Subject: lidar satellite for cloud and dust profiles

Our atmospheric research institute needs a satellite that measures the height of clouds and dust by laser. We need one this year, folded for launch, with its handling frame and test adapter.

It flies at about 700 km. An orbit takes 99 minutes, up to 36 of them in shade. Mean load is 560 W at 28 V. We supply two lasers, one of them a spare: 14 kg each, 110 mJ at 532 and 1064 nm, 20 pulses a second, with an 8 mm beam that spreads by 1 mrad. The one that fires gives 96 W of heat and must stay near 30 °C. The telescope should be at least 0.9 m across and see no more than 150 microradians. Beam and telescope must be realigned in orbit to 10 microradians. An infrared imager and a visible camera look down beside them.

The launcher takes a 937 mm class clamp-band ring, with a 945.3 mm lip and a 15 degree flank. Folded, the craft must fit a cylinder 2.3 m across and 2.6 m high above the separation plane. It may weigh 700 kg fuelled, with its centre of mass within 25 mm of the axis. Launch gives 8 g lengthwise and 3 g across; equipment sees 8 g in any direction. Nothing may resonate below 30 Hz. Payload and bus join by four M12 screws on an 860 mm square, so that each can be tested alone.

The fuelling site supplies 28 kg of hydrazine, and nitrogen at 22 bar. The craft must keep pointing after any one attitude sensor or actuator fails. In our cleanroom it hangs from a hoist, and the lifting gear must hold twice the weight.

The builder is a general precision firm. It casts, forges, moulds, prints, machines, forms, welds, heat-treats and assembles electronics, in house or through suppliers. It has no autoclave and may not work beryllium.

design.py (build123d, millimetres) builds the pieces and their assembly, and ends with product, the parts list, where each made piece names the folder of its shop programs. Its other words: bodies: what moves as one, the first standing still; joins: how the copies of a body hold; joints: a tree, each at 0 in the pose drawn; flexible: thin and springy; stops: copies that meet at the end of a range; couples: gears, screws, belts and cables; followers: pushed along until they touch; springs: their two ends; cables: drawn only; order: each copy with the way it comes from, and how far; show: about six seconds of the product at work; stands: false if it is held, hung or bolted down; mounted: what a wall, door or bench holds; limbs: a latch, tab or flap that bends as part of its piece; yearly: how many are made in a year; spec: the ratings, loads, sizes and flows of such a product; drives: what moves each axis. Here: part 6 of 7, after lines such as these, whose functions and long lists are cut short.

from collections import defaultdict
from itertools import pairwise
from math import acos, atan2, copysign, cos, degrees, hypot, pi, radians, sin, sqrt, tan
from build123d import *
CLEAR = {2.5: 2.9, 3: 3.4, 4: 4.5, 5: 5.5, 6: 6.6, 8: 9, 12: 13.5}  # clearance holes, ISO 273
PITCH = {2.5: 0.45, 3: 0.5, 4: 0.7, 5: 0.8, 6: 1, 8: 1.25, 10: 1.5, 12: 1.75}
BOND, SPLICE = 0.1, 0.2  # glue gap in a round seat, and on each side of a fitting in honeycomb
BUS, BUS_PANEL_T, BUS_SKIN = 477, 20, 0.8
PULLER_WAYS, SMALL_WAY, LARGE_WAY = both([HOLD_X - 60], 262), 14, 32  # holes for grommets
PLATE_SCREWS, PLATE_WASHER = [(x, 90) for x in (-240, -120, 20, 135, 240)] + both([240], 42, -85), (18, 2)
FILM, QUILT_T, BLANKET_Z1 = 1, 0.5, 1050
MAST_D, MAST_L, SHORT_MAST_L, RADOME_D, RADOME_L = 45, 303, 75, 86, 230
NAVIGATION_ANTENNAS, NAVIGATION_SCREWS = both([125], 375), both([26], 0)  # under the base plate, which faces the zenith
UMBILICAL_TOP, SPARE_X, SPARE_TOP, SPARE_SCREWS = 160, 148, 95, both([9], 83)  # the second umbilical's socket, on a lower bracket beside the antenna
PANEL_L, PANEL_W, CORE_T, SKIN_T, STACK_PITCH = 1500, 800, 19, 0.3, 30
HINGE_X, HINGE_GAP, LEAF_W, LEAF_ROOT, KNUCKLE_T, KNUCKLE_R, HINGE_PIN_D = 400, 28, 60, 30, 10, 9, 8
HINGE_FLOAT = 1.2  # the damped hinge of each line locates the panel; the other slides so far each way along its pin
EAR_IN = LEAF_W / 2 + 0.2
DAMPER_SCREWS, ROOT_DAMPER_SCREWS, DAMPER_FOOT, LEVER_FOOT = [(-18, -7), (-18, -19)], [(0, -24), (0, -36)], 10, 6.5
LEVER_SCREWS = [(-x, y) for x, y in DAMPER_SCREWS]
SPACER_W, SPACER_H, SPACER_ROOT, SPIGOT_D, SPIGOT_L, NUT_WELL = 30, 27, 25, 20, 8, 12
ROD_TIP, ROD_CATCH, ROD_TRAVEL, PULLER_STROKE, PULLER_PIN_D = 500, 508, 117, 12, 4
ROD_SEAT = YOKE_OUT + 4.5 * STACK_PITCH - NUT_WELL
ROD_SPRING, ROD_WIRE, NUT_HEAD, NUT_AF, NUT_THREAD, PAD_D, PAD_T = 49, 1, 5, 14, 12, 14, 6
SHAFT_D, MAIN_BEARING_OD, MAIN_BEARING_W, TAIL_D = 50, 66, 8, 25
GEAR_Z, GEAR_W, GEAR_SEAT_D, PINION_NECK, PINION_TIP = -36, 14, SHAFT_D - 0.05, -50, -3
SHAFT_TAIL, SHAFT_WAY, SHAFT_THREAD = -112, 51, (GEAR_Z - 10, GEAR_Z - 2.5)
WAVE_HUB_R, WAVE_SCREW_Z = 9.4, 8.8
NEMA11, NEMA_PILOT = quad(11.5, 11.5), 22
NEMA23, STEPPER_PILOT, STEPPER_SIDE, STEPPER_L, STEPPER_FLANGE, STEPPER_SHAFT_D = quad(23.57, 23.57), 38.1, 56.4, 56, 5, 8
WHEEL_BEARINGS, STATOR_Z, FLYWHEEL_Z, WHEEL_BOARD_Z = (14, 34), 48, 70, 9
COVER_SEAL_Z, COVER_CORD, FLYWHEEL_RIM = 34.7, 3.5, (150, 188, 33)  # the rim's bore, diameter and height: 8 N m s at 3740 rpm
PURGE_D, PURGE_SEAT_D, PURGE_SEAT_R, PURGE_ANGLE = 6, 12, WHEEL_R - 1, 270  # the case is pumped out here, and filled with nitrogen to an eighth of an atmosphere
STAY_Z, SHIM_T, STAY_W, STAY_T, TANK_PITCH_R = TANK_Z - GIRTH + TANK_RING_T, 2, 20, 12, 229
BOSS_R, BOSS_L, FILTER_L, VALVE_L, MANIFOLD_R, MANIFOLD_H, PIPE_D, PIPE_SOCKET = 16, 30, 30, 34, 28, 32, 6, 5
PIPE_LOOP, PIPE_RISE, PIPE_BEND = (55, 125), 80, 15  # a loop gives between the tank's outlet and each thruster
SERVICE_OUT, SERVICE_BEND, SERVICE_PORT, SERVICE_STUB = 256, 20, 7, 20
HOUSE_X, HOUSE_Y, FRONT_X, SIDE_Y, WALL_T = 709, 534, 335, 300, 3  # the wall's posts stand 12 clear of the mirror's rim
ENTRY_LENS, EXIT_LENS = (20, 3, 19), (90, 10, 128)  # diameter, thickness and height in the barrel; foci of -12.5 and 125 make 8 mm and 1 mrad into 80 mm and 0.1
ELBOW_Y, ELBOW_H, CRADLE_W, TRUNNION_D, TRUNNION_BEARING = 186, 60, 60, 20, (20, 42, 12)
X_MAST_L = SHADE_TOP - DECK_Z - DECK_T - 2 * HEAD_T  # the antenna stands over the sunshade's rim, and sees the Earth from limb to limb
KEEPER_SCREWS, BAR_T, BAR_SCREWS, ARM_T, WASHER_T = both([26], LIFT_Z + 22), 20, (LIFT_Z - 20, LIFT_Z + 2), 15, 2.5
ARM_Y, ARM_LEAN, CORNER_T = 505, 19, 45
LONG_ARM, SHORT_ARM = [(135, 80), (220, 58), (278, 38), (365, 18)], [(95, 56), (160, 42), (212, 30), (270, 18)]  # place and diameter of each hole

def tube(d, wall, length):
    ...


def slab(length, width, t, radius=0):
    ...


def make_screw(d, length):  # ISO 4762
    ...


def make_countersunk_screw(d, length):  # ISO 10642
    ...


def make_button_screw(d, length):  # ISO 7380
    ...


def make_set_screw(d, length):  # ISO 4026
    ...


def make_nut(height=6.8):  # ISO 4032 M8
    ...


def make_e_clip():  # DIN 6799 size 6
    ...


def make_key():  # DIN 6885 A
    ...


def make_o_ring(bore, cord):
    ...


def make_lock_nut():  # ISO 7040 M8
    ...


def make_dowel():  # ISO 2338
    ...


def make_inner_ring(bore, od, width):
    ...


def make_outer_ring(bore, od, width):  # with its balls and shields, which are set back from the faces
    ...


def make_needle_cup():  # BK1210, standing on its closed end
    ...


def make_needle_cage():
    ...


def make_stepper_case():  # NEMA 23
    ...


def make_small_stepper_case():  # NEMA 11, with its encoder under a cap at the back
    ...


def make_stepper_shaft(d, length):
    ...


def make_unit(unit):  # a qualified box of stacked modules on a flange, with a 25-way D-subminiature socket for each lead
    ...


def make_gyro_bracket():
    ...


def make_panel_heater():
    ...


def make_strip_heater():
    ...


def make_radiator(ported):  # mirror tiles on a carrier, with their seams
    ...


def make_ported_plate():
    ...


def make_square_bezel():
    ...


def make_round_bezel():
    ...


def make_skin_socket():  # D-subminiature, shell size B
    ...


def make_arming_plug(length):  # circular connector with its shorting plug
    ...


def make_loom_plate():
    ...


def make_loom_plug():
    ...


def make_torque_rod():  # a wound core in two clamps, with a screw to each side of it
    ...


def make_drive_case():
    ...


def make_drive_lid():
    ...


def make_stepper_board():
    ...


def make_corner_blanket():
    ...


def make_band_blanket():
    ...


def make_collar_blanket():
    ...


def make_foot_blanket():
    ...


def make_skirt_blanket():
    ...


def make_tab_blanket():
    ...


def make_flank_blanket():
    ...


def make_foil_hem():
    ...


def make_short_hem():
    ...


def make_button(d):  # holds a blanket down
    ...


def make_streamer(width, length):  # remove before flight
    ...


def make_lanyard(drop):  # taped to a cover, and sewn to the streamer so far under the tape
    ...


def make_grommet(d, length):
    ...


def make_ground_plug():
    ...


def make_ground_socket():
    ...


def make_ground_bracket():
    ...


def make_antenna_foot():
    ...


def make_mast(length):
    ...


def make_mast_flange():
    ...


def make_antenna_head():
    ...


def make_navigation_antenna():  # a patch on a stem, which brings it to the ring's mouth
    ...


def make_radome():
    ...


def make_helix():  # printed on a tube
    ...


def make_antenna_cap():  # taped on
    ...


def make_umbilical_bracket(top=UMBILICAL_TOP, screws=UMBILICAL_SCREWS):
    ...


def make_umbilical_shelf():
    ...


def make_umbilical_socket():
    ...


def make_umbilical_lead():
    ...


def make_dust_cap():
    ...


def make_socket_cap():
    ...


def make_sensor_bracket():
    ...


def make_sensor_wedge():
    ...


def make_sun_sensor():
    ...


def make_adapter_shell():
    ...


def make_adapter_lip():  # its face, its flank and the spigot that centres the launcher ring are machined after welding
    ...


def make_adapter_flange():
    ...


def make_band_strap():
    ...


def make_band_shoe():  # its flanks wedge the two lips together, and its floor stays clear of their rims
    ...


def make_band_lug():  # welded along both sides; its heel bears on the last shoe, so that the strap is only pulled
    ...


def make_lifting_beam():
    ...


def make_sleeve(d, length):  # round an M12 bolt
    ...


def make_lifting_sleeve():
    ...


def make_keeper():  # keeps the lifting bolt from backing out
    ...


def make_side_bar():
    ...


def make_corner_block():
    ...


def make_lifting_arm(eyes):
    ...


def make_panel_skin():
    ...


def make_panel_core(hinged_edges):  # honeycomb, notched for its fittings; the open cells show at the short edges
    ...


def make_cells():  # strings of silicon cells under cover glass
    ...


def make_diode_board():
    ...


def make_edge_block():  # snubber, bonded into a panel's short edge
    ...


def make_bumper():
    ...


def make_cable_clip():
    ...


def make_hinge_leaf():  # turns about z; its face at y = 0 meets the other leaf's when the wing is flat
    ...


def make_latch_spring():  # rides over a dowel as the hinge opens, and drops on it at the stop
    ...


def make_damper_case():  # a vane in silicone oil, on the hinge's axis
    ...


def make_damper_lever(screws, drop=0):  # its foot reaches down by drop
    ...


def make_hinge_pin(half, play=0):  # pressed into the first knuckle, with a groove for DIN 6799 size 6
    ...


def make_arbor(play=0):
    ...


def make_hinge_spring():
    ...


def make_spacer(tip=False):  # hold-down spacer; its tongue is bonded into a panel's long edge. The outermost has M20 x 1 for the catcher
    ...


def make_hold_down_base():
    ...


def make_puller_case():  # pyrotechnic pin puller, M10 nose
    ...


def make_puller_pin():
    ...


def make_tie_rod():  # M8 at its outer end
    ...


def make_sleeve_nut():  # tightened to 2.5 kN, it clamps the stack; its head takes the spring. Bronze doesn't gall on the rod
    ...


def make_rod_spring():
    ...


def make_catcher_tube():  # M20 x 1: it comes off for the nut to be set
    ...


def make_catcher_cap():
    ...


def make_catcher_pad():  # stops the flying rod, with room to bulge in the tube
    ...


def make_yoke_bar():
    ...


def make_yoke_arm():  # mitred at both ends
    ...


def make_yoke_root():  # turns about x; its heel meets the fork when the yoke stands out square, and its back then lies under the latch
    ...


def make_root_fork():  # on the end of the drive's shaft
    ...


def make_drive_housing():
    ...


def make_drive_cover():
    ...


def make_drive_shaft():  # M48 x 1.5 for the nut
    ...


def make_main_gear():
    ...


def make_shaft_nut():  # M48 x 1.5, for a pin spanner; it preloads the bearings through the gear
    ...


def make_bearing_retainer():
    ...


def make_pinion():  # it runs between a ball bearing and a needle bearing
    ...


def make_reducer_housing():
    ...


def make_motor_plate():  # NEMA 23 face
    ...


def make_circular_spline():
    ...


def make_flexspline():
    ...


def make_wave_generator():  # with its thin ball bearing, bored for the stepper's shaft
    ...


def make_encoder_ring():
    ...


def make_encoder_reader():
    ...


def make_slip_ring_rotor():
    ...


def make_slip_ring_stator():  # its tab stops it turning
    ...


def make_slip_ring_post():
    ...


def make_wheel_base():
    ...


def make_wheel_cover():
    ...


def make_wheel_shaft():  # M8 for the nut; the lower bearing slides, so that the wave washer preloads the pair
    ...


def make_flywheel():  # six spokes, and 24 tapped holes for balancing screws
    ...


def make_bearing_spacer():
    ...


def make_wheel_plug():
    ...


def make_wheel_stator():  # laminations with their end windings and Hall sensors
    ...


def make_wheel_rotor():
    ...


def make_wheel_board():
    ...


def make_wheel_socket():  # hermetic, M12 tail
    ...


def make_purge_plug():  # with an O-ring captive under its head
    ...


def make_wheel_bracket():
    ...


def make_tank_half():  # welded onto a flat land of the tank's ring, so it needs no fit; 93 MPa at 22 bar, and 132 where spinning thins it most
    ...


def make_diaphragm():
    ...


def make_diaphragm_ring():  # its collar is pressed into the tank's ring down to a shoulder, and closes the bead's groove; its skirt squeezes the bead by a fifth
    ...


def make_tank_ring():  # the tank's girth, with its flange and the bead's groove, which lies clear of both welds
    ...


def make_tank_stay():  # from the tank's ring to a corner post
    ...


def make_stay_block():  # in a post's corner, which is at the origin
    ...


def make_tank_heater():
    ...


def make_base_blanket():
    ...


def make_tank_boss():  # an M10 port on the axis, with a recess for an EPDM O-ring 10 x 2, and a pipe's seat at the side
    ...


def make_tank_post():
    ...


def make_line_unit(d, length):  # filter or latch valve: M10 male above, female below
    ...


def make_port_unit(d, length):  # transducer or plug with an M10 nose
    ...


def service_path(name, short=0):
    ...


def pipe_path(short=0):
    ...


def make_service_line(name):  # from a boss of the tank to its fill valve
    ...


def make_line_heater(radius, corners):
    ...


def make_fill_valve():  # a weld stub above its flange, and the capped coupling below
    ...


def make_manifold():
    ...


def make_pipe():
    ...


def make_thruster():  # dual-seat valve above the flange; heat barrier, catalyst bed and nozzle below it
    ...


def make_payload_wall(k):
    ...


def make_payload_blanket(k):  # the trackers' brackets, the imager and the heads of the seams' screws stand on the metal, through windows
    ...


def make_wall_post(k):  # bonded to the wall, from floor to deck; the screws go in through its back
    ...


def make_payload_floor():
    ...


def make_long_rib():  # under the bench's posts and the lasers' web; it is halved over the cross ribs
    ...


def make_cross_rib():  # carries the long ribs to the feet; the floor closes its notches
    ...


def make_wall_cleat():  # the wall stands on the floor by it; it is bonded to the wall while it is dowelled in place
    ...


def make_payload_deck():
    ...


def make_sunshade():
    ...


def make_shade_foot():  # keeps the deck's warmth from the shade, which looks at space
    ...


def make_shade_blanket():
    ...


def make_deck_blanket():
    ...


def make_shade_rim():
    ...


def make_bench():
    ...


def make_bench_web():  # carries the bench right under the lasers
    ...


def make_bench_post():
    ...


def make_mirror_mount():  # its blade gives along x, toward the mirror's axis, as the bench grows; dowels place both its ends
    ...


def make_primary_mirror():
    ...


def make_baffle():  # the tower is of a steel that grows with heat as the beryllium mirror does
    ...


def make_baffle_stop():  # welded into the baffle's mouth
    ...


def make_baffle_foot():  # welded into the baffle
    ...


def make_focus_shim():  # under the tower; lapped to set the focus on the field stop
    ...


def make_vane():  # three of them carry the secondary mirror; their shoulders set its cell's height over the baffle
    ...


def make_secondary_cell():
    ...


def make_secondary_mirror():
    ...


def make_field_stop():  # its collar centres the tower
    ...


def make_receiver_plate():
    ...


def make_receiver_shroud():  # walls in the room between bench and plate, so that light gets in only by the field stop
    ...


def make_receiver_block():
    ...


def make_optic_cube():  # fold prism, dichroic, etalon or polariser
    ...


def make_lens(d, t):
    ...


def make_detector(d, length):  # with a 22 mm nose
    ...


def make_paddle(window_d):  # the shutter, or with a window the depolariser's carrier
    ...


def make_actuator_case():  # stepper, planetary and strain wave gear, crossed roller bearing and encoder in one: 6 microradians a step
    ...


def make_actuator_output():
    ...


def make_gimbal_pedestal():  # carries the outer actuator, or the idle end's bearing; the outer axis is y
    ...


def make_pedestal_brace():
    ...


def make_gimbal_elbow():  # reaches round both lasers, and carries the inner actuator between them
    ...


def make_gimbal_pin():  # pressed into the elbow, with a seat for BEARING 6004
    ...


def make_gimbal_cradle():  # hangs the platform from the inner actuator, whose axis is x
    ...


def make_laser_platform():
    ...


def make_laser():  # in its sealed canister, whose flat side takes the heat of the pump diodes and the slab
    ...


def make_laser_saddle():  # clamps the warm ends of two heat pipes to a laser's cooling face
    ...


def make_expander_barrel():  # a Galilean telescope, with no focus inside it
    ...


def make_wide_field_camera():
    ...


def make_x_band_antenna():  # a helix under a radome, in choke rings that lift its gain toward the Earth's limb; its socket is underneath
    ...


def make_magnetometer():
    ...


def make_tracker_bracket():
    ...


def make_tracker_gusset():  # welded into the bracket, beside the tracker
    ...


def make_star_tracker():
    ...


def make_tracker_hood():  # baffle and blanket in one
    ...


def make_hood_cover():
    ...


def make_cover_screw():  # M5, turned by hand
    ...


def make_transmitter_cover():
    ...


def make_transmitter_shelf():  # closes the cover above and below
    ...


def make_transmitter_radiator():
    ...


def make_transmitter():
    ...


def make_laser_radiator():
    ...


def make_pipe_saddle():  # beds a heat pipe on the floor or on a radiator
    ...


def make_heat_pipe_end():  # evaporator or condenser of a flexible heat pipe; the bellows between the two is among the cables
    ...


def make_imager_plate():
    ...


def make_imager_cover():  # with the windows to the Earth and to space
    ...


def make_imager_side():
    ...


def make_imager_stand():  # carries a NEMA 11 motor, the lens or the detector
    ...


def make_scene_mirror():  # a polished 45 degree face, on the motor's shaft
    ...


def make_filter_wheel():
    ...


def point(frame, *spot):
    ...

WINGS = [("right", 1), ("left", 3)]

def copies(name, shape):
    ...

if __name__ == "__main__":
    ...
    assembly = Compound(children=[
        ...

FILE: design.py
        *copies("Panel heater", make_panel_heater()),  # Panel heater
        *copies("Strip heater", make_strip_heater()),  # Strip heater
        *copies("Ported radiator", make_radiator(True)),  # Ported radiator
        *copies("Radiator", make_radiator(False)),  # Radiator
        *copies("Ported plate", make_ported_plate()),  # Ported plate
        *copies("Square bezel", make_square_bezel()),  # Square bezel
        *copies("Round bezel", make_round_bezel()),  # Round bezel
        *copies("Loom plate", make_loom_plate()),  # Loom plate
        *copies("Skin socket", make_skin_socket()),  # Skin socket
        *copies("Arming plug", make_arming_plug(24)),  # Arming plug
        *copies("Battery plug", make_arming_plug(60)),  # Battery plug
        *copies("Loom plug", make_loom_plug()),  # Loom plug
        *copies("Battery", make_unit("Battery")),  # Battery
        *copies("Power unit", make_unit("Power unit")),  # Power unit
        *copies("Data unit", make_unit("Data unit")),  # Data unit
        *copies("Gyro", make_unit("Gyro")),  # Gyro
        *copies("Gyro bracket", make_gyro_bracket()),  # Gyro bracket
        *copies("Transceiver", make_unit("Transceiver")),  # Transceiver
        *copies("Navigation receiver", make_unit("Navigation receiver")),  # Navigation receiver
        *copies("Laser electronics", make_unit("Laser electronics")),  # Laser electronics
        *copies("Payload controller", make_unit("Payload controller")),  # Payload controller
        *copies("Recorder", make_unit("Recorder")),  # Recorder
        *copies("Heater box", make_unit("Heater box")),  # Heater box
        *copies("Imager electronics", make_unit("Imager electronics")),  # Imager electronics
        *copies("Torque rod", make_torque_rod()),  # Torque rod
        *copies("Drive case", make_drive_case()),  # Drive case
        *copies("Drive lid", make_drive_lid()),  # Drive lid
        *copies("Stepper board", make_stepper_board()),  # Stepper board
        *copies("Corner blanket", make_corner_blanket()),  # Corner blanket
        *copies("Band blanket", make_band_blanket()),  # Band blanket
        *copies("Collar blanket", make_collar_blanket()),  # Collar blanket
        *copies("Foot blanket", make_foot_blanket()),  # Foot blanket
        *copies("Skirt blanket", make_skirt_blanket()),  # Skirt blanket
        *copies("Tab blanket", make_tab_blanket()),  # Tab blanket
        *copies("Flank blanket", make_flank_blanket()),  # Flank blanket
        *copies("Foil hem", make_foil_hem()),  # Foil hem
        *copies("Short hem", make_short_hem()),  # Short hem
        *copies("Base blanket", make_base_blanket()),  # Base blanket
        *copies("Streamer", make_streamer(18, 105)),  # Streamer
        *copies("Green streamer", make_streamer(18, 105)),  # Green streamer
        *copies("Wide streamer", make_streamer(32, 135)),  # Wide streamer
        *copies("Lanyard 30", make_lanyard(30)),  # Lanyard 30
        *copies("Lanyard 60", make_lanyard(60)),  # Lanyard 60
        *copies("Lanyard 90", make_lanyard(90)),  # Lanyard 90
        *copies("Lanyard 165", make_lanyard(165)),  # Lanyard 165
        *copies("Grommet", make_grommet(SMALL_WAY, WALL_T + FILM)),  # Grommet
        *copies("Long grommet", make_grommet(SMALL_WAY, BUS_PANEL_T + 1)),  # Long grommet
        *copies("Large grommet", make_grommet(LARGE_WAY, WALL_T + FILM)),  # Large grommet
        *copies("Ground plug", make_ground_plug()),  # Ground plug
        *copies("Ground socket", make_ground_socket()),  # Ground socket
        *copies("Ground bracket", make_ground_bracket()),  # Ground bracket
        *copies("Button", make_button(9)),  # Button
        *copies("Large button", make_button(30)),  # Large button
        *copies("Fastening tab", slab(26, 22, 1, 2)),  # Fastening tab
        *copies("Antenna foot", make_antenna_foot()),  # Antenna foot
        *copies("Antenna mast", make_mast(MAST_L)),  # Antenna mast
        *copies("Short mast", make_mast(SHORT_MAST_L)),  # Short mast
        *copies("Mast flange", make_mast_flange()),  # Mast flange
        *copies("Antenna head", make_antenna_head()),  # Antenna head
        *copies("Radome", make_radome()),  # Radome
        *copies("Helix", make_helix()),  # Helix
        *copies("Navigation antenna", make_navigation_antenna()),  # Navigation antenna
        *copies("Antenna cap", make_antenna_cap()),  # Antenna cap
        *copies("Umbilical bracket", make_umbilical_bracket()),  # Umbilical bracket
        *copies("Low bracket", make_umbilical_bracket(SPARE_TOP, SPARE_SCREWS)),  # Low bracket
        *copies("Umbilical shelf", make_umbilical_shelf()),  # Umbilical shelf
        *copies("Umbilical socket", make_umbilical_socket()),  # Umbilical socket
        *copies("Umbilical lead", make_umbilical_lead()),  # Umbilical lead
        *copies("Socket cap", make_socket_cap()),  # Socket cap
        *copies("Dust cap", make_dust_cap()),  # Dust cap
        *copies("Sensor bracket", make_sensor_bracket()),  # Sensor bracket
        *copies("Sensor wedge", make_sensor_wedge()),  # Sensor wedge
        *copies("Sun sensor", make_sun_sensor()),  # Sun sensor
        *copies("Adapter shell", make_adapter_shell()),  # Adapter shell
        *copies("Adapter lip", make_adapter_lip()),  # Adapter lip
        *copies("Adapter flange", make_adapter_flange()),  # Adapter flange
        *copies("Band strap", make_band_strap()),  # Band strap
        *copies("Band shoe", make_band_shoe()),  # Band shoe
        *copies("Band lug", make_band_lug()),  # Band lug
        *copies("Lifting beam", make_lifting_beam()),  # Lifting beam
        *copies("Lifting sleeve", make_lifting_sleeve()),  # Lifting sleeve
        *copies("Arm sleeve", make_sleeve(28, CORNER_T)),  # Arm sleeve
        *copies("Keeper", make_keeper()),  # Keeper
        *copies("Side bar", make_side_bar()),  # Side bar
        *copies("Corner block", make_corner_block()),  # Corner block
        *copies("Lifting arm", make_lifting_arm(LONG_ARM)),  # Lifting arm
        *copies("Short arm", make_lifting_arm(SHORT_ARM)),  # Short arm
        *copies("Panel skin", make_panel_skin()),  # Panel skin
        *copies("White skin", make_panel_skin()),  # White skin
        *copies("Panel core", make_panel_core((-1, 1))),  # Panel core
        *copies("Tip panel core", make_panel_core((-1,))),  # Tip panel core
        *copies("Solar cells", make_cells()),  # Solar cells
        *copies("Diode board", make_diode_board()),  # Diode board
        *copies("Edge block", make_edge_block()),  # Edge block
        *copies("Bumper", make_bumper()),  # Bumper
        *copies("Cable clip", make_cable_clip()),  # Cable clip
        *copies("Hinge leaf", make_hinge_leaf()),  # Hinge leaf
        *copies("Hinge pin", make_hinge_pin(LEAF_W / 2)),  # Hinge pin
        *copies("Long hinge pin", make_hinge_pin(LEAF_W / 2, HINGE_FLOAT)),  # Long hinge pin
        *copies("Root pin", make_hinge_pin(EAR_IN + KNUCKLE_T)),  # Root pin
        *copies("Arbor", make_arbor()),  # Arbor
        *copies("Short arbor", make_arbor(HINGE_FLOAT)),  # Short arbor
        *copies("Hinge spring", make_hinge_spring()),  # Hinge spring
        *copies("Latch spring", make_latch_spring()),  # Latch spring
        *copies("Damper case", make_damper_case()),  # Damper case
        *copies("Damper lever", make_damper_lever(LEVER_SCREWS)),  # Damper lever
        *copies("Root damper lever", make_damper_lever(ROOT_DAMPER_SCREWS, EAR_IN + KNUCKLE_T - LEAF_W / 2)),  # Root damper lever
        *copies("Spacer", make_spacer()),  # Spacer
        *copies("Tip spacer", make_spacer(True)),  # Tip spacer
        *copies("Hold-down base", make_hold_down_base()),  # Hold-down base
        *copies("Pin puller case", make_puller_case()),  # Pin puller case
        *copies("Pin puller pin", make_puller_pin()),  # Pin puller pin
        *copies("Tie rod", make_tie_rod()),  # Tie rod
        *copies("Sleeve nut", make_sleeve_nut()),  # Sleeve nut
        *copies("Rod spring", make_rod_spring()),  # Rod spring
        *copies("Catcher tube", make_catcher_tube()),  # Catcher tube
        *copies("Catcher pad", make_catcher_pad()),  # Catcher pad
        *copies("Catcher cap", make_catcher_cap()),  # Catcher cap
        *copies("Yoke bar", make_yoke_bar()),  # Yoke bar
        *copies("Yoke arm", make_yoke_arm()),  # Yoke arm
        *copies("Yoke root", make_yoke_root()),  # Yoke root
        *copies("Root fork", make_root_fork()),  # Root fork
        *copies("Drive housing", make_drive_housing()),  # Drive housing
        *copies("Drive cover", make_drive_cover()),  # Drive cover
        *copies("Drive shaft", make_drive_shaft()),  # Drive shaft
        *copies("Main gear", make_main_gear()),  # Main gear
        *copies("Shaft nut", make_shaft_nut()),  # Shaft nut
        *copies("Bearing retainer", make_bearing_retainer()),  # Bearing retainer
        *copies("Pinion", make_pinion()),  # Pinion
        *copies("Reducer housing", make_reducer_housing()),  # Reducer housing
        *copies("Motor plate", make_motor_plate()),  # Motor plate
        *copies("Slip ring post", make_slip_ring_post()),  # Slip ring post
        *copies("Circular spline", make_circular_spline()),  # Circular spline
        *copies("Flexspline", make_flexspline()),  # Flexspline
        *copies("Wave generator", make_wave_generator()),  # Wave generator
        *copies("Stepper case", make_stepper_case()),  # Stepper case
        *copies("Stepper shaft", make_stepper_shaft(STEPPER_SHAFT_D, 21)),  # Stepper shaft
        *copies("Small stepper case", make_small_stepper_case()),  # Small stepper case
        *copies("Small stepper shaft", make_stepper_shaft(5, 20)),  # Small stepper shaft
        *copies("Main bearing outer ring", make_outer_ring(SHAFT_D, MAIN_BEARING_OD, MAIN_BEARING_W)),  # Main bearing outer ring
        *copies("Main bearing inner ring", make_inner_ring(SHAFT_D, MAIN_BEARING_OD, MAIN_BEARING_W)),  # Main bearing inner ring
        *copies("Pinion bearing outer ring", make_outer_ring(25, 37, 7)),  # Pinion bearing outer ring
        *copies("Pinion bearing inner ring", make_inner_ring(25, 37, 7)),  # Pinion bearing inner ring
        *copies("Needle cup", make_needle_cup()),  # Needle cup
        *copies("Needle cage", make_needle_cage()),  # Needle cage
        *copies("Wheel bearing outer ring", make_outer_ring(10, 26, 8)),  # Wheel bearing outer ring
        *copies("Wheel bearing inner ring", make_inner_ring(10, 26, 8)),  # Wheel bearing inner ring
        *copies("Encoder ring", make_encoder_ring()),  # Encoder ring
        *copies("Encoder reader", make_encoder_reader()),  # Encoder reader
        *copies("Slip ring rotor", make_slip_ring_rotor()),  # Slip ring rotor
        *copies("Slip ring stator", make_slip_ring_stator()),  # Slip ring stator
        *copies("Key", make_key()),  # Key
        *copies("Wheel base", make_wheel_base()),  # Wheel base
        *copies("Wheel cover", make_wheel_cover()),  # Wheel cover
        *copies("Wheel shaft", make_wheel_shaft()),  # Wheel shaft
        *copies("Flywheel", make_flywheel()),  # Flywheel
        *copies("Bearing spacer", make_bearing_spacer()),  # Bearing spacer
        *copies("Wheel plug", make_wheel_plug()),  # Wheel plug
        *copies("Wheel board", make_wheel_board()),  # Wheel board
        *copies("Wheel bracket", make_wheel_bracket()),  # Wheel bracket
        *copies("Wheel stator", make_wheel_stator()),  # Wheel stator
        *copies("Wheel rotor", make_wheel_rotor()),  # Wheel rotor
        *copies("Wheel socket", make_wheel_socket()),  # Wheel socket
        *copies("Purge plug", make_purge_plug()),  # Purge plug
        *copies("Cover seal", make_o_ring(192, COVER_CORD)),  # Cover seal
        *copies("Port seal", make_o_ring(10, 2)),  # Port seal
        *copies("Dowel", make_dowel()),  # Dowel
        *copies("Washer", tube(24, 5.5, WASHER_T)),  # Washer
        *copies("Large washer", tube(PLATE_WASHER[0], (PLATE_WASHER[0] - CLEAR[5]) / 2, PLATE_WASHER[1])),  # Large washer
        *copies("Wave washer", tube(16, 3.8, 0.5)),  # Wave washer
        *copies("Lock nut", make_lock_nut()),  # Lock nut
        *copies("Nut", make_nut()),  # Nut
        *copies("E-clip", make_e_clip()),  # E-clip
        *copies("Tank half", make_tank_half()),  # Tank half
        *copies("Tank ring", make_tank_ring()),  # Tank ring
        *copies("Diaphragm ring", make_diaphragm_ring()),  # Diaphragm ring
        *copies("Tank boss", make_tank_boss()),  # Tank boss
        *copies("Tank post", make_tank_post()),  # Tank post
        *copies("Tank stay", make_tank_stay()),  # Tank stay
        *copies("Stay block", make_stay_block()),  # Stay block
        *copies("Peel shim", tube(18, 4.5, SHIM_T)),  # Peel shim
        *copies("Manifold", make_manifold()),  # Manifold
        *copies("Pipe", make_pipe()),  # Pipe
        *copies("Gas line", make_service_line("Gas line")),  # Gas line
        *copies("Fuel line", make_service_line("Fuel line")),  # Fuel line
        *copies("Diaphragm", make_diaphragm()),  # Diaphragm
        *copies("Tank heater", make_tank_heater()),  # Tank heater
        *copies("Manifold heater", tube(2 * MANIFOLD_R + 1, 0.45, 10)),  # Manifold heater
        *copies("Pipe heater", make_line_heater(PIPE_BEND, pipe_path(9))),  # Pipe heater
        *copies("Line heater", make_line_heater(SERVICE_BEND, service_path("Fuel line", 9))),  # Line heater
        *copies("Propellant filter", make_line_unit(26, FILTER_L)),  # Propellant filter
        *copies("Latch valve", make_line_unit(44, VALVE_L)),  # Latch valve
        *copies("Fill valve", make_fill_valve()),  # Fill valve
        *copies("Port plug", make_port_unit(20, 6)),  # Port plug
        *copies("Pressure transducer", make_port_unit(22, 60)),  # Pressure transducer
        *copies("Thruster", make_thruster()),  # Thruster
        *copies("Front wall", make_payload_wall(0)),  # Front wall
        *copies("Front blanket", make_payload_blanket(0)),  # Front blanket
        *copies("Back wall", make_payload_wall(1)),  # Back wall
        *copies("Back blanket", make_payload_blanket(1)),  # Back blanket
        *copies("Tracker post", make_wall_post(0)),  # Tracker post
        *copies("Imager post", make_wall_post(1)),  # Imager post
        *copies("Payload floor", make_payload_floor()),  # Payload floor
        *copies("Long rib", make_long_rib()),  # Long rib
        *copies("Cross rib", make_cross_rib()),  # Cross rib
        *copies("Wall cleat", make_wall_cleat()),  # Wall cleat
        *copies("Payload deck", make_payload_deck()),  # Payload deck
        *copies("Sunshade", make_sunshade()),  # Sunshade
        *copies("Shade rim", make_shade_rim()),  # Shade rim
        *copies("Shade foot", make_shade_foot()),  # Shade foot
        *copies("Shade blanket", make_shade_blanket()),  # Shade blanket
        *copies("Deck blanket", make_deck_blanket()),  # Deck blanket
        *copies("Optical bench", make_bench()),  # Optical bench
        *copies("Bench post", make_bench_post()),  # Bench post
        *copies("Bench web", make_bench_web()),  # Bench web
        *copies("Mirror mount", make_mirror_mount()),  # Mirror mount
        *copies("Primary mirror", make_primary_mirror()),  # Primary mirror
        *copies("Secondary mirror", make_secondary_mirror()),  # Secondary mirror
        *copies("Baffle", make_baffle()),  # Baffle
        *copies("Baffle foot", make_baffle_foot()),  # Baffle foot
        *copies("Baffle stop", make_baffle_stop()),  # Baffle stop
        *copies("Focus shim", make_focus_shim()),  # Focus shim
        *copies("Vane", make_vane()),  # Vane
        *copies("Secondary cell", make_secondary_cell()),  # Secondary cell
        *copies("Field stop", make_field_stop()),  # Field stop
        *copies("Receiver plate", make_receiver_plate()),  # Receiver plate
        *copies("Receiver shroud", make_receiver_shroud()),  # Receiver shroud
        *copies("Receiver block", make_receiver_block()),  # Receiver block
        *copies("Fold prism", make_optic_cube()),  # Fold prism
        *copies("Dichroic", make_optic_cube()),  # Dichroic
        *copies("Etalon", make_optic_cube()),  # Etalon
        *copies("Polariser", make_optic_cube()),  # Polariser
        *copies("Collimator", make_lens(25, 6)),  # Collimator
        *copies("Depolariser", make_lens(20, 3)),  # Depolariser
        *copies("Filter", make_lens(22 - BOND, 3)),  # Filter
        *copies("Expander lens", make_lens(*EXIT_LENS[:2])),  # Expander lens
        *copies("Diverging lens", make_lens(*ENTRY_LENS[:2])),  # Diverging lens
        *copies("Avalanche diode", make_detector(36, 50)),  # Avalanche diode
        *copies("Photomultiplier", make_detector(44, 90)),  # Photomultiplier
        *copies("Imager lens", make_detector(50, 25)),  # Imager lens
        *copies("Microbolometer", make_detector(56, 36)),  # Microbolometer
        *copies("Shutter paddle", make_paddle(0)),  # Shutter paddle
        *copies("Depolariser paddle", make_paddle(20)),  # Depolariser paddle
        *copies("Actuator case", make_actuator_case()),  # Actuator case
        *copies("Actuator output", make_actuator_output()),  # Actuator output
        *copies("Gimbal pedestal", make_gimbal_pedestal()),  # Gimbal pedestal
        *copies("Pedestal brace", make_pedestal_brace()),  # Pedestal brace
        *copies("Gimbal elbow", make_gimbal_elbow()),  # Gimbal elbow
        *copies("Gimbal pin", make_gimbal_pin()),  # Gimbal pin
        *copies("Gimbal bearing outer ring", make_outer_ring(*TRUNNION_BEARING)),  # Gimbal bearing outer ring
        *copies("Gimbal bearing inner ring", make_inner_ring(*TRUNNION_BEARING)),  # Gimbal bearing inner ring
        *copies("Gimbal cradle", make_gimbal_cradle()),  # Gimbal cradle
        *copies("Laser platform", make_laser_platform()),  # Laser platform
        *copies("Laser", make_laser()),  # Laser
        *copies("Expander barrel", make_expander_barrel()),  # Expander barrel
        *copies("Wide field camera", make_wide_field_camera()),  # Wide field camera
        *copies("X-band mast", make_mast(X_MAST_L)),  # X-band mast
        *copies("X-band antenna", make_x_band_antenna()),  # X-band antenna
        *copies("Magnetometer", make_magnetometer()),  # Magnetometer
        *copies("Tracker bracket", make_tracker_bracket()),  # Tracker bracket
        *copies("Tracker gusset", make_tracker_gusset()),  # Tracker gusset
        *copies("Star tracker", make_star_tracker()),  # Star tracker
        *copies("Tracker hood", make_tracker_hood()),  # Tracker hood
        *copies("Hood insert", tube(7, 1, 8)),  # Hood insert
        *copies("Hood cover", make_hood_cover()),  # Hood cover
        *copies("Cover screw", make_cover_screw()),  # Cover screw
        *copies("Transmitter cover", make_transmitter_cover()),  # Transmitter cover
        *copies("Transmitter shelf", make_transmitter_shelf()),  # Transmitter shelf
        *copies("Transmitter radiator", make_transmitter_radiator()),  # Transmitter radiator
        *copies("X-band transmitter", make_transmitter()),  # X-band transmitter
        *copies("Laser radiator", make_laser_radiator()),  # Laser radiator
        *copies("Pipe saddle", make_pipe_saddle()),  # Pipe saddle

        *copies("Laser saddle", make_laser_saddle()),  # Laser saddle
        *copies("Heat pipe end", make_heat_pipe_end()),  # Heat pipe end
        *copies("Imager plate", make_imager_plate()),  # Imager plate
        *copies("Imager cover", make_imager_cover()),  # Imager cover
        *copies("Imager side", make_imager_side()),  # Imager side
        *copies("Imager stand", make_imager_stand()),  # Imager stand
        *copies("Scene mirror", make_scene_mirror()),  # Scene mirror
        *copies("Filter wheel", make_filter_wheel()),  # Filter wheel
        *copies("Blackbody", slab(60, 30, 100, 3)),  # Blackbody
        *copies("Button screw M3x6", make_button_screw(3, 6)),  # Button screw M3x6
        *copies("Button screw M3x8", make_button_screw(3, 8)),  # Button screw M3x8
        *copies("Button screw M4x10", make_button_screw(4, 10)),  # Button screw M4x10
        *copies("Button screw M5x12", make_button_screw(5, 12)),  # Button screw M5x12
        *copies("Button screw M5x16", make_button_screw(5, 16)),  # Button screw M5x16
        *copies("Countersunk screw M4x12", make_countersunk_screw(4, 12)),  # Countersunk screw M4x12
        *copies("Countersunk screw M6x20", make_countersunk_screw(6, 20)),  # Countersunk screw M6x20
        *copies("Screw M2.5x5", make_screw(2.5, 5)),  # Screw M2.5x5
        *copies("Screw M2.5x8", make_screw(2.5, 8)),  # Screw M2.5x8
        *copies("Screw M3x6", make_screw(3, 6)),  # Screw M3x6
        *copies("Screw M3x8", make_screw(3, 8)),  # Screw M3x8
        *copies("Screw M3x12", make_screw(3, 12)),  # Screw M3x12
        *copies("Screw M3x16", make_screw(3, 16)),  # Screw M3x16
        *copies("Screw M3x22", make_screw(3, 22)),  # Screw M3x22
        *copies("Screw M4x10", make_screw(4, 10)),  # Screw M4x10
        *copies("Screw M4x12", make_screw(4, 12)),  # Screw M4x12
        *copies("Screw M4x14", make_screw(4, 14)),  # Screw M4x14
        *copies("Screw M4x16", make_screw(4, 16)),  # Screw M4x16
        *copies("Screw M4x20", make_screw(4, 20)),  # Screw M4x20
        *copies("Screw M4x35", make_screw(4, 35)),  # Screw M4x35
        *copies("Screw M4x40", make_screw(4, 40)),  # Screw M4x40
        *copies("Screw M5x10", make_screw(5, 10)),  # Screw M5x10
        *copies("Screw M5x12", make_screw(5, 12)),  # Screw M5x12
        *copies("Screw M5x14", make_screw(5, 14)),  # Screw M5x14
        *copies("Screw M5x20", make_screw(5, 20)),  # Screw M5x20
        *copies("Screw M5x25", make_screw(5, 25)),  # Screw M5x25
        *copies("Screw M5x30", make_screw(5, 30)),  # Screw M5x30
        *copies("Screw M5x40", make_screw(5, 40)),  # Screw M5x40
        *copies("Screw M5x55", make_screw(5, 55)),  # Screw M5x55
        *copies("Screw M6x12", make_screw(6, 12)),  # Screw M6x12
        *copies("Screw M6x16", make_screw(6, 16)),  # Screw M6x16
        *copies("Screw M6x20", make_screw(6, 20)),  # Screw M6x20
        *copies("Screw M6x25", make_screw(6, 25)),  # Screw M6x25
        *copies("Screw M6x30", make_screw(6, 30)),  # Screw M6x30
        *copies("Screw M8x20", make_screw(8, 20)),  # Screw M8x20
        *copies("Screw M8x25", make_screw(8, 25)),  # Screw M8x25
        *copies("Screw M8x30", make_screw(8, 30)),  # Screw M8x30
        *copies("Screw M8x35", make_screw(8, 35)),  # Screw M8x35
        *copies("Screw M8x50", make_screw(8, 50)),  # Screw M8x50
        *copies("Screw M8x70", make_screw(8, 70)),  # Screw M8x70
        *copies("Screw M8x160", make_screw(8, 160)),  # Screw M8x160
        *copies("Screw M12x30", make_screw(12, 30)),  # Screw M12x30
        *copies("Screw M12x80", make_screw(12, 80)),  # Screw M12x80
        *copies("Screw M12x110", make_screw(12, 110)),  # Screw M12x110
        *copies("Set screw M3x5", make_set_screw(3, 5)),  # Set screw M3x5
        *copies("Set screw M4x6", make_set_screw(4, 6)),  # Set screw M4x6
        *copies("Set screw M4x12", make_set_screw(4, 12)),  # Set screw M4x12
    ])


def thread(d, pitch, z0, z1, spot=(0, 0), male=False):
    return {"male": male, "d": d, "pitch": pitch, "from": [*spot, z0], "to": [*spot, z1]}


def tapped(d, z0, z1, spots):
    return [thread(d, PITCH[d], z0, z1, spot) for spot in spots]


def side_thread(d, outer, inner, z):
    return {"male": False, "d": d, "pitch": PITCH[d], "from": [outer, 0, z], "to": [inner, 0, z]}


def face_thread(d, mouth, depth):
    return {"male": False, "d": d, "pitch": PITCH[d], "from": point(mouth), "to": point(mouth, 0, 0, -depth)}


def both_wings(**moves):
    return {f"{side} {name} {n}".strip(): value for side, _ in WINGS for name, (value, count) in moves.items() for n in (range(1, count + 1) if count else [""])}


product = {
    "name": "CALIPSO lidar satellite",
    "yearly": 1,
    "pieces": {
        "Launcher ring": {"folder": "launcher_ring", "material": "aluminium 6061-T6", "finish": "white paint"},
        "Base plate": {"folder": "base_plate", "material": "aluminium 6061-T6", "finish": "white paint"},
        "Base beam": {"folder": "base_beam", "material": "aluminium 6061-T6", "finish": "#c9c6a4 paint"},
        "Corner post": {"folder": "corner_post", "material": "aluminium 6061-T6", "finish": "aluminium"},
        "Top rail": {"folder": "top_rail", "material": "aluminium 6061-T6", "finish": "aluminium"},
        "Payload foot": {"folder": "payload_foot", "material": "titanium grade 2", "finish": "steel"},
        "Top closure": {"folder": "top_closure", "material": "aluminium 5052-H32", "finish": "aluminium"},
        "Front skin": {"folder": "front_skin", "material": "aluminium 6061-T6", "finish": "aluminium"},
        "Front core": {"bought": "aluminium honeycomb core 18.4 mm, 50 kg/m3, cut to size and potted", "material": "aluminium", "finish": "aluminium", "grams": 950},
        "Right skin": {"folder": "right_skin", "material": "aluminium 6061-T6", "finish": "aluminium"},
        "Right core": {"bought": "aluminium honeycomb core 18.4 mm, 50 kg/m3, cut to size and potted", "material": "aluminium", "finish": "aluminium", "grams": 950},
        "Back skin": {"folder": "back_skin", "material": "aluminium 6061-T6", "finish": "aluminium"},
        "Back core": {"bought": "aluminium honeycomb core 18.4 mm, 50 kg/m3, cut to size and potted", "material": "aluminium", "finish": "aluminium", "grams": 950},
        "Left skin": {"folder": "left_skin", "material": "aluminium 6061-T6", "finish": "aluminium"},
        "Left core": {"bought": "aluminium honeycomb core 18.4 mm, 50 kg/m3, cut to size and potted", "material": "aluminium", "finish": "aluminium", "grams": 950},
        "Insert": {"folder": "insert", "material": "aluminium 6061-T6", "finish": "aluminium"},
        "Edge insert": {"folder": "edge_insert", "material": "aluminium 6061-T6", "finish": "aluminium"},
        "Panel heater": {"bought": "foil heater 28 V 20 W with thermostat and thermal cut-out", "material": "polyimide", "finish": "#b06a20 plastic", "grams": 12},
        "Strip heater": {"bought": "foil heater 28 V 60 W with thermostat and thermal cut-out", "material": "polyimide", "finish": "#b06a20 plastic", "grams": 10},
        "Ported radiator": {"folder": "ported_radiator", "material": "aluminium 6061-T6", "finish": "#e4e4e8 paint"},
        "Radiator": {"folder": "radiator", "material": "aluminium 6061-T6", "finish": "#e4e4e8 paint"},
        "Ported plate": {"folder": "ported_plate", "material": "aluminium 6061-T6", "finish": "white paint"},
        "Square bezel": {"folder": "square_bezel", "material": "aluminium 6061-T6", "finish": "gold"},
        "Round bezel": {"folder": "round_bezel", "material": "aluminium 6061-T6", "finish": "gold"},
        "Loom plate": {"folder": "loom_plate", "material": "aluminium 6061-T6", "finish": "aluminium"},
        "Skin socket": {"bought": "D-subminiature socket, 25 pins", "material": "brass", "finish": "gold", "grams": 14},
        "Arming plug": {"bought": "circular connector, size 19, with arming plug, 28 V 23 A", "material": "aluminium", "finish": "nickel", "grams": 70},
        "Battery plug": {"bought": "circular connector, size 19, with battery plug, 28 V 46 A", "material": "aluminium", "finish": "nickel", "grams": 110},
        "Loom plug": {"bought": "circular connector pair, size 13, 22 pins", "material": "aluminium", "finish": "nickel", "grams": 45},
        "Battery": {"bought": "lithium-ion battery 28 V 78 Ah with protection and thermistors", "material": "aluminium", "finish": "black paint", "grams": 30000},
        "Power unit": {"bought": "power conditioning unit with fuses, 28 V 40 A", "material": "aluminium", "finish": "black paint", "grams": 15000},
        "Data unit": {"bought": "redundant data handling unit with fused power switches, 28 V 45 W", "material": "aluminium", "finish": "black paint", "grams": 30000},
        "Gyro": {"bought": "two-axis gyro with electronics 28 V 8 W", "material": "aluminium", "finish": "black paint", "grams": 3000},
        "Gyro bracket": {"folder": "gyro_bracket", "material": "aluminium 5052-H32", "finish": "aluminium"},
        "Transceiver": {"bought": "S-band transceiver 28 V 20 W", "material": "aluminium", "finish": "black paint", "grams": 3500},
        "Navigation receiver": {"bought": "satellite navigation receiver 28 V 8 W", "material": "aluminium", "finish": "black paint", "grams": 2000},
        "Laser electronics": {"bought": "laser electronics unit 28 V 100 W", "material": "aluminium", "finish": "black paint", "grams": 13000},
        "Payload controller": {"bought": "payload controller with six stepper outputs 28 V 40 W", "material": "aluminium", "finish": "black paint", "grams": 14000},
        "Recorder": {"bought": "solid state recorder 28 V 20 W", "material": "aluminium", "finish": "black paint", "grams": 7000},
        "Heater box": {"bought": "fused distribution box, nine ways with signal feed-through, 28 V 20 A", "material": "aluminium", "finish": "black paint", "grams": 400},
        "Imager electronics": {"bought": "infrared imager electronics 28 V 27 W", "material": "aluminium", "finish": "black paint", "grams": 9000},
        "Torque rod": {"bought": "magnetic torque rod 60 A m2, 28 V 3 W", "material": "copper", "finish": "black paint", "grams": 2300},
        "Drive case": {"folder": "drive_case", "material": "aluminium 6061-T6", "finish": "black anodised"},
        "Drive lid": {"folder": "drive_lid", "material": "aluminium 5052-H32", "finish": "black anodised"},
        "Stepper board": {"folder": "stepper_board", "material": "FR4", "finish": "green"},
        "Corner blanket": {"folder": "corner_blanket", "material": "PET", "finish": "gold"},
        "Band blanket": {"folder": "band_blanket", "material": "PET", "finish": "gold"},
        "Collar blanket": {"folder": "collar_blanket", "material": "PET", "finish": "gold"},
        "Foot blanket": {"folder": "foot_blanket", "material": "PET", "finish": "gold"},
        "Skirt blanket": {"folder": "skirt_blanket", "material": "PET", "finish": "gold"},
        "Tab blanket": {"folder": "tab_blanket", "material": "PET", "finish": "gold"},
        "Flank blanket": {"folder": "flank_blanket", "material": "PET", "finish": "#2a2a2e plastic"},
        "Foil hem": {"folder": "foil_hem", "material": "PET", "finish": "aluminium"},
        "Short hem": {"folder": "short_hem", "material": "PET", "finish": "aluminium"},
        "Base blanket": {"folder": "base_blanket", "material": "PET", "finish": "gold"},
        "Streamer": {"folder": "streamer", "material": "fabric", "finish": "#e0404c plastic"},
        "Green streamer": {"folder": "streamer", "material": "fabric", "finish": "#38d038 plastic"},
        "Wide streamer": {"folder": "wide_streamer", "material": "fabric", "finish": "#e0404c plastic"},
        "Lanyard 30": {"bought": "nylon lanyard with adhesive tab, 30 mm", "material": "PA6", "finish": "white plastic", "grams": 0.2},
        "Lanyard 60": {"bought": "nylon lanyard with adhesive tab, 60 mm", "material": "PA6", "finish": "white plastic", "grams": 0.26},
        "Lanyard 90": {"bought": "nylon lanyard with adhesive tab, 90 mm", "material": "PA6", "finish": "white plastic", "grams": 0.31},
        "Lanyard 165": {"bought": "nylon lanyard with adhesive tab, 165 mm", "material": "PA6", "finish": "white plastic", "grams": 0.45},
        "Grommet": {"bought": "flanged cable grommet 14 x 4", "material": "rubber FKM", "finish": "black rubber", "grams": 1.2},
        "Long grommet": {"bought": "flanged cable grommet 14 x 21", "material": "rubber FKM", "finish": "black rubber", "grams": 2.9},
        "Large grommet": {"bought": "flanged cable grommet 32 x 4", "material": "rubber FKM", "finish": "black rubber", "grams": 2.8},
        "Ground plug": {"bought": "circular cable plug for ground power, 28 V 40 A", "material": "aluminium", "finish": "nickel", "grams": 180, "threads": [thread(30, 1.5, 90, 79)]},
        "Ground socket": {"bought": "circular jam-nut socket for ground power, 28 V 40 A", "material": "aluminium", "finish": "nickel", "grams": 60, "threads": [thread(30, 1.5, -18, -7, male=True)]},
        "Ground bracket": {"folder": "ground_bracket", "material": "aluminium 5052-H32", "finish": "aluminium"},
        "Button": {"folder": "button", "material": "PC", "finish": "white plastic"},
        "Large button": {"folder": "large_button", "material": "PC", "finish": "#6b6030 plastic"},
        "Fastening tab": {"bought": "self-adhesive hook tape 26 x 22", "material": "PA6", "finish": "white plastic", "grams": 0.4, "flexible": True},
        "Antenna foot": {"folder": "antenna_foot", "material": "aluminium 6061-T6", "finish": "aluminium"},
        "Antenna mast": {"folder": "antenna_mast", "material": "aluminium 6061-T6", "finish": "aluminium"},
        "Short mast": {"folder": "short_mast", "material": "aluminium 6061-T6", "finish": "aluminium"},
        "Mast flange": {"folder": "mast_flange", "material": "aluminium 6061-T6", "finish": "aluminium"},
        "Antenna head": {"folder": "antenna_head", "material": "aluminium 6061-T6", "finish": "#c8b070 paint"},
        "Radome": {"folder": "radome", "material": "phenolic laminate", "finish": "#cdb27c plastic"},
        "Helix": {"bought": "S-band quadrifilar helix element", "material": "copper", "finish": "copper", "grams": 90},
        "Navigation antenna": {"bought": "satellite navigation patch antenna, L1, with preamplifier", "material": "aluminium", "finish": "white paint", "grams": 180, "threads": tapped(4, 0, 7, NAVIGATION_SCREWS)},
        "Antenna cap": {"folder": "antenna_cap", "material": "PA6", "finish": "#e6dcc4 plastic"},
        "Umbilical bracket": {"folder": "umbilical_bracket", "material": "aluminium 5052-H32", "finish": "#a9a478 paint"},
        "Low bracket": {"folder": "low_bracket", "material": "aluminium 5052-H32", "finish": "#a9a478 paint"},
        "Umbilical shelf": {"folder": "umbilical_shelf", "material": "aluminium 5052-H32", "finish": "#a9a478 paint"},
        "Umbilical socket": {"bought": "umbilical connector, 37 pins, with backshell", "material": "aluminium", "finish": "nickel", "grams": 120, "threads": [thread(24, 1, -18, -7, male=True)]},
        "Umbilical lead": {"bought": "umbilical test lead, 37 pins, 0.23 m", "material": "copper", "finish": "#d8cfa0 plastic", "grams": 300, "threads": [thread(24, 1, 0, -11)]},
        "Socket cap": {"bought": "screw cap for umbilical connector, M24 x 1", "material": "aluminium", "finish": "black anodised", "grams": 15, "threads": [thread(24, 1, 0, -16)]},
        "Dust cap": {"bought": "connector dust cap 30 mm", "material": "HDPE", "finish": "yellow plastic", "grams": 6},
        "Sensor bracket": {"folder": "sensor_bracket", "material": "aluminium 5052-H32", "finish": "white paint"},
        "Sensor wedge": {"folder": "sensor_wedge", "material": "aluminium 6061-T6", "finish": "aluminium"},
        "Sun sensor": {"bought": "coarse sun sensor with cap", "material": "aluminium", "finish": "#c8702a paint", "grams": 12},
        "Adapter shell": {"folder": "adapter_shell", "material": "stainless steel 304", "finish": "#77706a steel"},
        "Adapter lip": {"folder": "adapter_lip", "material": "stainless steel 304", "finish": "steel"},
        "Adapter flange": {"folder": "adapter_flange", "material": "stainless steel 304", "finish": "#77706a steel"},
        "Band strap": {"folder": "band_strap", "material": "stainless steel 304", "finish": "bright steel"},
        "Band shoe": {"folder": "band_shoe", "material": "aluminium 7075-T6", "finish": "aluminium"},
        "Band lug": {"folder": "band_lug", "material": "stainless steel 304", "finish": "bright steel"},
        "Lifting beam": {"folder": "lifting_beam", "material": "aluminium 6061-T6", "finish": "#d2d2bc paint"},
        "Lifting sleeve": {"folder": "lifting_sleeve", "material": "stainless steel 303", "finish": "steel"},
        "Arm sleeve": {"folder": "arm_sleeve", "material": "stainless steel 303", "finish": "steel"},
        "Keeper": {"folder": "keeper", "material": "stainless steel 304", "finish": "steel"},
        "Side bar": {"folder": "side_bar", "material": "aluminium 6061-T6", "finish": "#d2d2bc paint"},
        "Corner block": {"folder": "corner_block", "material": "aluminium 6061-T6", "finish": "#d2d2bc paint"},
        "Lifting arm": {"folder": "lifting_arm", "material": "aluminium 6061-T6", "finish": "#a5a596 paint"},
        "Short arm": {"folder": "short_arm", "material": "aluminium 6061-T6", "finish": "#a5a596 paint"},
        "Panel skin": {"folder": "panel_skin", "material": "aluminium 7075-T6", "finish": "#2b2620 paint"},
        "White skin": {"folder": "panel_skin", "material": "aluminium 7075-T6", "finish": "white paint"},
        "Panel core": {"bought": "aluminium honeycomb core 19 mm, 32 kg/m3, cut to size", "material": "aluminium", "finish": "aluminium", "grams": 720},
        "Tip panel core": {"bought": "aluminium honeycomb core 19 mm, 32 kg/m3, cut to size for one hinged edge", "material": "aluminium", "finish": "aluminium", "grams": 720},
        "Solar cells": {"bought": "silicon solar cell strings with cover glass, 36 V 140 W", "material": "glass", "finish": "#18204a paint", "grams": 900},
        "Diode board": {"folder": "diode_board", "material": "FR4", "finish": "#a83c14 plastic"},
        "Edge block": {"folder": "edge_block", "material": "aluminium 6061-T6", "finish": "black anodised"},
        "Bumper": {"folder": "bumper", "material": "rubber", "finish": "#c8a428 plastic"},
        "Cable clip": {"bought": "adhesive cable mount 14 x 10 with tie", "material": "PA6", "finish": "#cdb27c plastic", "grams": 0.8},
        "Hinge leaf": {"folder": "hinge_leaf", "material": "aluminium 7075-T6", "finish": "dark grey paint"},
        "Hinge pin": {"folder": "hinge_pin", "material": "stainless steel 303", "finish": "steel"},
        "Long hinge pin": {"folder": "long_hinge_pin", "material": "stainless steel 303", "finish": "steel"},
        "Root pin": {"folder": "root_pin", "material": "stainless steel 303", "finish": "steel"},
        "Arbor": {"folder": "arbor", "material": "PTFE", "finish": "white plastic"},
        "Short arbor": {"folder": "short_arbor", "material": "PTFE", "finish": "white plastic"},
        "Hinge spring": {"folder": "hinge_spring", "material": "stainless spring steel 301", "finish": "steel"},
        "Latch spring": {"folder": "latch_spring", "material": "stainless spring steel 301", "finish": "steel", "flexible": True},
        "Damper case": {"bought": "rotary viscous damper, 20 N m s/rad, 200 degrees", "material": "titanium grade 2", "finish": "steel", "grams": 75},
        "Damper lever": {"bought": "rotary viscous damper, 20 N m s/rad, 200 degrees", "material": "titanium grade 2", "finish": "steel", "grams": 15},
        "Root damper lever": {"bought": "rotary viscous damper, 20 N m s/rad, 200 degrees", "material": "titanium grade 2", "finish": "steel", "grams": 25},
        "Spacer": {"folder": "spacer", "material": "aluminium 7075-T6", "finish": "dark grey anodised"},
        "Tip spacer": {"folder": "tip_spacer", "material": "aluminium 7075-T6", "finish": "dark grey anodised", "threads": [thread(SPIGOT_D, 1, STACK_PITCH / 2, STACK_PITCH / 2 - 10)]},
        "Hold-down base": {"folder": "hold_down_base", "material": "aluminium 7075-T6", "finish": "dark grey anodised"},
        "Pin puller case": {"bought": "pyrotechnic pin puller actuator, 12 mm stroke, 2 kN, 28 V 5 A", "material": "stainless steel 304", "finish": "steel", "grams": 45, "threads": [thread(10, 1.5, 0, -8, male=True)]},
        "Pin puller pin": {"bought": "pyrotechnic pin puller actuator, 12 mm stroke, 2 kN, 28 V 5 A", "material": "stainless steel 420", "finish": "steel", "grams": 4},
        "Tie rod": {"folder": "tie_rod", "material": "stainless steel 303", "finish": "steel", "threads": [thread(8, 1.25, ROD_SEAT + ROD_SPRING + NUT_HEAD - 25 - ROD_TIP, ROD_SEAT + ROD_SPRING + NUT_HEAD - ROD_TIP, male=True)]},
        "Sleeve nut": {"folder": "sleeve_nut", "material": "phosphor bronze", "finish": "bronze", "threads": [thread(8, 1.25, ROD_SPRING + NUT_HEAD - NUT_THREAD, ROD_SPRING + NUT_HEAD)]},
        "Rod spring": {"folder": "rod_spring", "material": "stainless steel 304", "finish": "steel"},
        "Catcher tube": {"folder": "catcher_tube", "material": "aluminium 6061-T6", "finish": "#a8a89c paint", "threads": [thread(SPIGOT_D, 1, -SPIGOT_L, -2, male=True)]},
        "Catcher pad": {"folder": "catcher_pad", "material": "rubber", "finish": "black rubber"},
        "Catcher cap": {"folder": "catcher_cap", "material": "aluminium 6061-T6", "finish": "#a8a89c paint"},
        "Yoke bar": {"folder": "yoke_bar", "material": "aluminium 6061-T6", "finish": "#26262a paint"},
        "Yoke arm": {"folder": "yoke_arm", "material": "aluminium 6061-T6", "finish": "#26262a paint"},
        "Yoke root": {"folder": "yoke_root", "material": "aluminium 6061-T6", "finish": "#26262a paint"},
        "Root fork": {"folder": "root_fork", "material": "aluminium 7075-T6", "finish": "aluminium"},
        "Drive housing": {"folder": "drive_housing", "material": "aluminium 7075-T6", "finish": "aluminium"},
        "Drive cover": {"folder": "drive_cover", "material": "aluminium 7075-T6", "finish": "aluminium"},
        "Drive shaft": {"folder": "drive_shaft", "material": "stainless steel 303", "finish": "steel", "threads": [thread(48, 1.5, *SHAFT_THREAD, male=True)]},
        "Main gear": {"folder": "main_gear", "material": "case-hardening steel 16MnCr5", "finish": "steel"},
        "Shaft nut": {"folder": "shaft_nut", "material": "aluminium 7075-T6", "finish": "aluminium", "threads": [thread(48, 1.5, GEAR_Z - 9, GEAR_Z)]},
        "Bearing retainer": {"folder": "bearing_retainer", "material": "stainless steel 304", "finish": "steel"},
        "Pinion": {"folder": "pinion", "material": "case-hardening steel 16MnCr5", "finish": "steel"},
        "Reducer housing": {"folder": "reducer_housing", "material": "aluminium 7075-T6", "finish": "aluminium"},
        "Motor plate": {"folder": "motor_plate", "material": "aluminium 7075-T6", "finish": "aluminium"},
        "Slip ring post": {"folder": "slip_ring_post", "material": "aluminium 6061-T6", "finish": "aluminium"},
        "Circular spline": {"bought": "strain wave reducer, cup component set 17, 100 to 1, 24 N m, bore 8", "material": "cast iron", "finish": "grey steel", "grams": 75},
        "Flexspline": {"bought": "strain wave reducer, cup component set 17, 100 to 1, 24 N m, bore 8", "material": "alloy steel", "finish": "bright steel", "grams": 30},
        "Wave generator": {"bought": "strain wave reducer, cup component set 17, 100 to 1, 24 N m, bore 8", "material": "bearing steel", "finish": "bright steel", "grams": 45, "threads": [side_thread(3, WAVE_HUB_R, STEPPER_SHAFT_D / 2, WAVE_SCREW_Z)]},
        "Stepper case": {"bought": "vacuum stepper motor, frame 57, with two independent windings, 1.8 degrees, 0.6 N m, 14 ohm, 0.5 A chopped from 28 V", "material": "laminated steel", "finish": "black paint", "grams": 690},
        "Stepper shaft": {"bought": "vacuum stepper motor, frame 57, with two independent windings, 1.8 degrees, 0.6 N m, 14 ohm, 0.5 A chopped from 28 V", "material": "stainless steel 303", "finish": "ground steel", "grams": 11},
        "Small stepper case": {"bought": "vacuum stepper motor with index encoder, frame 28, 1.8 degrees, 0.06 N m, 28 V 0.3 A", "material": "laminated steel", "finish": "black paint", "grams": 118, "threads": tapped(2.5, 0, -2.5, NEMA11)},
        "Small stepper shaft": {"bought": "vacuum stepper motor with index encoder, frame 28, 1.8 degrees, 0.06 N m, 28 V 0.3 A", "material": "stainless steel 303", "finish": "ground steel", "grams": 4},
        "Main bearing outer ring": {"bought": "thin section bearing 50 x 66 x 8, angular, 5 kN", "material": "bearing steel", "finish": "ground steel", "grams": 37},
        "Main bearing inner ring": {"bought": "thin section bearing 50 x 66 x 8, angular, 5 kN", "material": "bearing steel", "finish": "ground steel", "grams": 25},
        "Pinion bearing outer ring": {"bought": "BEARING 6805"},
        "Pinion bearing inner ring": {"bought": "BEARING 6805"},
        "Needle cup": {"bought": "closed needle bearing BK1210, 12 x 16 x 10", "material": "case-hardened sheet steel", "finish": "bright steel", "grams": 2.86},
        "Needle cage": {"bought": "closed needle bearing BK1210, 12 x 16 x 10", "material": "bearing steel 100Cr6 needles in a steel cage", "finish": "bright steel", "grams": 2.34},
        "Wheel bearing outer ring": {"bought": "BEARING 6000"},
        "Wheel bearing inner ring": {"bought": "BEARING 6000"},
        "Encoder ring": {"bought": "vacuum-rated absolute magnetic encoder, ring 64 with reader, 17 bits, SSI, 5 V", "material": "mild steel S235", "finish": "black magnetic rim on steel", "grams": 254, "threads": [side_thread(4, 19.5, 12.5, 14.5)]},
        "Encoder reader": {"bought": "vacuum-rated absolute magnetic encoder, ring 64 with reader, 17 bits, SSI, 5 V", "material": "zinc die casting", "finish": "zinc", "grams": 32},
        "Slip ring rotor": {"bought": "through-bore slip ring, bore 25, 10 ways of 8 A and 4 of 2 A", "material": "brass", "finish": "gold", "grams": 110, "threads": [side_thread(4, 18.5, 12.5, 3)]},
        "Slip ring stator": {"bought": "through-bore slip ring, bore 25, 10 ways of 8 A and 4 of 2 A", "material": "aluminium", "finish": "black anodised", "grams": 120},
        "Key": {"bought": "parallel key DIN6885 A 6 x 6 x 20, steel C45", "material": "steel C45", "finish": "bright steel", "grams": 5.29},
        "Wheel base": {"folder": "wheel_base", "material": "aluminium 6061-T6", "finish": "aluminium"},
        "Wheel cover": {"folder": "wheel_cover", "material": "aluminium 5052-H32", "finish": "#26262a paint"},
        "Wheel shaft": {"folder": "wheel_shaft", "material": "stainless steel 303", "finish": "steel", "threads": [thread(8, 1.25, 3.5, WHEEL_BEARINGS[0], male=True)]},
        "Flywheel": {"folder": "flywheel", "material": "stainless steel 303", "finish": "steel"},
        "Bearing spacer": {"folder": "bearing_spacer", "material": "stainless steel 303", "finish": "steel"},
        "Wheel plug": {"folder": "wheel_plug", "material": "aluminium 6061-T6", "finish": "aluminium"},
        "Wheel board": {"folder": "wheel_board", "material": "FR4", "finish": "green"},
        "Wheel bracket": {"folder": "wheel_bracket", "material": "aluminium 5052-H32", "finish": "aluminium"},
        "Wheel stator": {"bought": "frameless torque motor 50 x 8, bore 26, 0.25 N m, Hall sensors, wound for 28 V: 0.05 N m/A, 1.8 ohm", "material": "laminated silicon steel", "finish": "copper", "grams": 84},
        "Wheel rotor": {"bought": "frameless torque motor 50 x 8, bore 26, 0.25 N m, Hall sensors, wound for 28 V: 0.05 N m/A, 1.8 ohm", "material": "steel ring with neodymium magnets", "finish": "nickel", "grams": 33},
        "Wheel socket": {"bought": "hermetic circular connector, 4 pins, 28 V 5 A", "material": "stainless steel 304", "finish": "nickel", "grams": 25, "threads": [thread(12, 1.75, 0, -12, male=True)]},
        "Purge plug": {"bought": "sealing screw plug M6 x 10 with FKM O-ring", "material": "stainless steel 304", "finish": "steel", "grams": 5, "threads": [thread(PURGE_D, 1, 0, -10, male=True)]},
        "Cover seal": {"bought": "ORING 192x3.5"},
        "Port seal": {"bought": "ORING 10x2", "material": "rubber EPDM"},
        "Dowel": {"bought": "ISO2338 5x12"},
        "Washer": {"bought": "ISO7089 M12"},
        "Large washer": {"bought": "extra large washer 5.5 x 18 x 2, ISO 7094", "material": "stainless steel 304", "finish": "steel", "grams": 3.6},
        "Wave washer": {"bought": "DIN137 M8"},
        "Lock nut": {"bought": "ISO7040 M8"},
        "Nut": {"bought": "ISO4032 M8"},
        "E-clip": {"bought": "DIN6799 6"},
        "Tank half": {"folder": "tank_half", "material": "titanium grade 2", "finish": "steel"},
        "Tank ring": {"folder": "tank_ring", "material": "titanium grade 2", "finish": "steel"},
        "Diaphragm ring": {"folder": "diaphragm_ring", "material": "titanium grade 2", "finish": "steel"},
        "Tank boss": {"folder": "tank_boss", "material": "titanium grade 2", "finish": "steel"},
        "Tank post": {"folder": "tank_post", "material": "aluminium 6061-T6", "finish": "aluminium"},
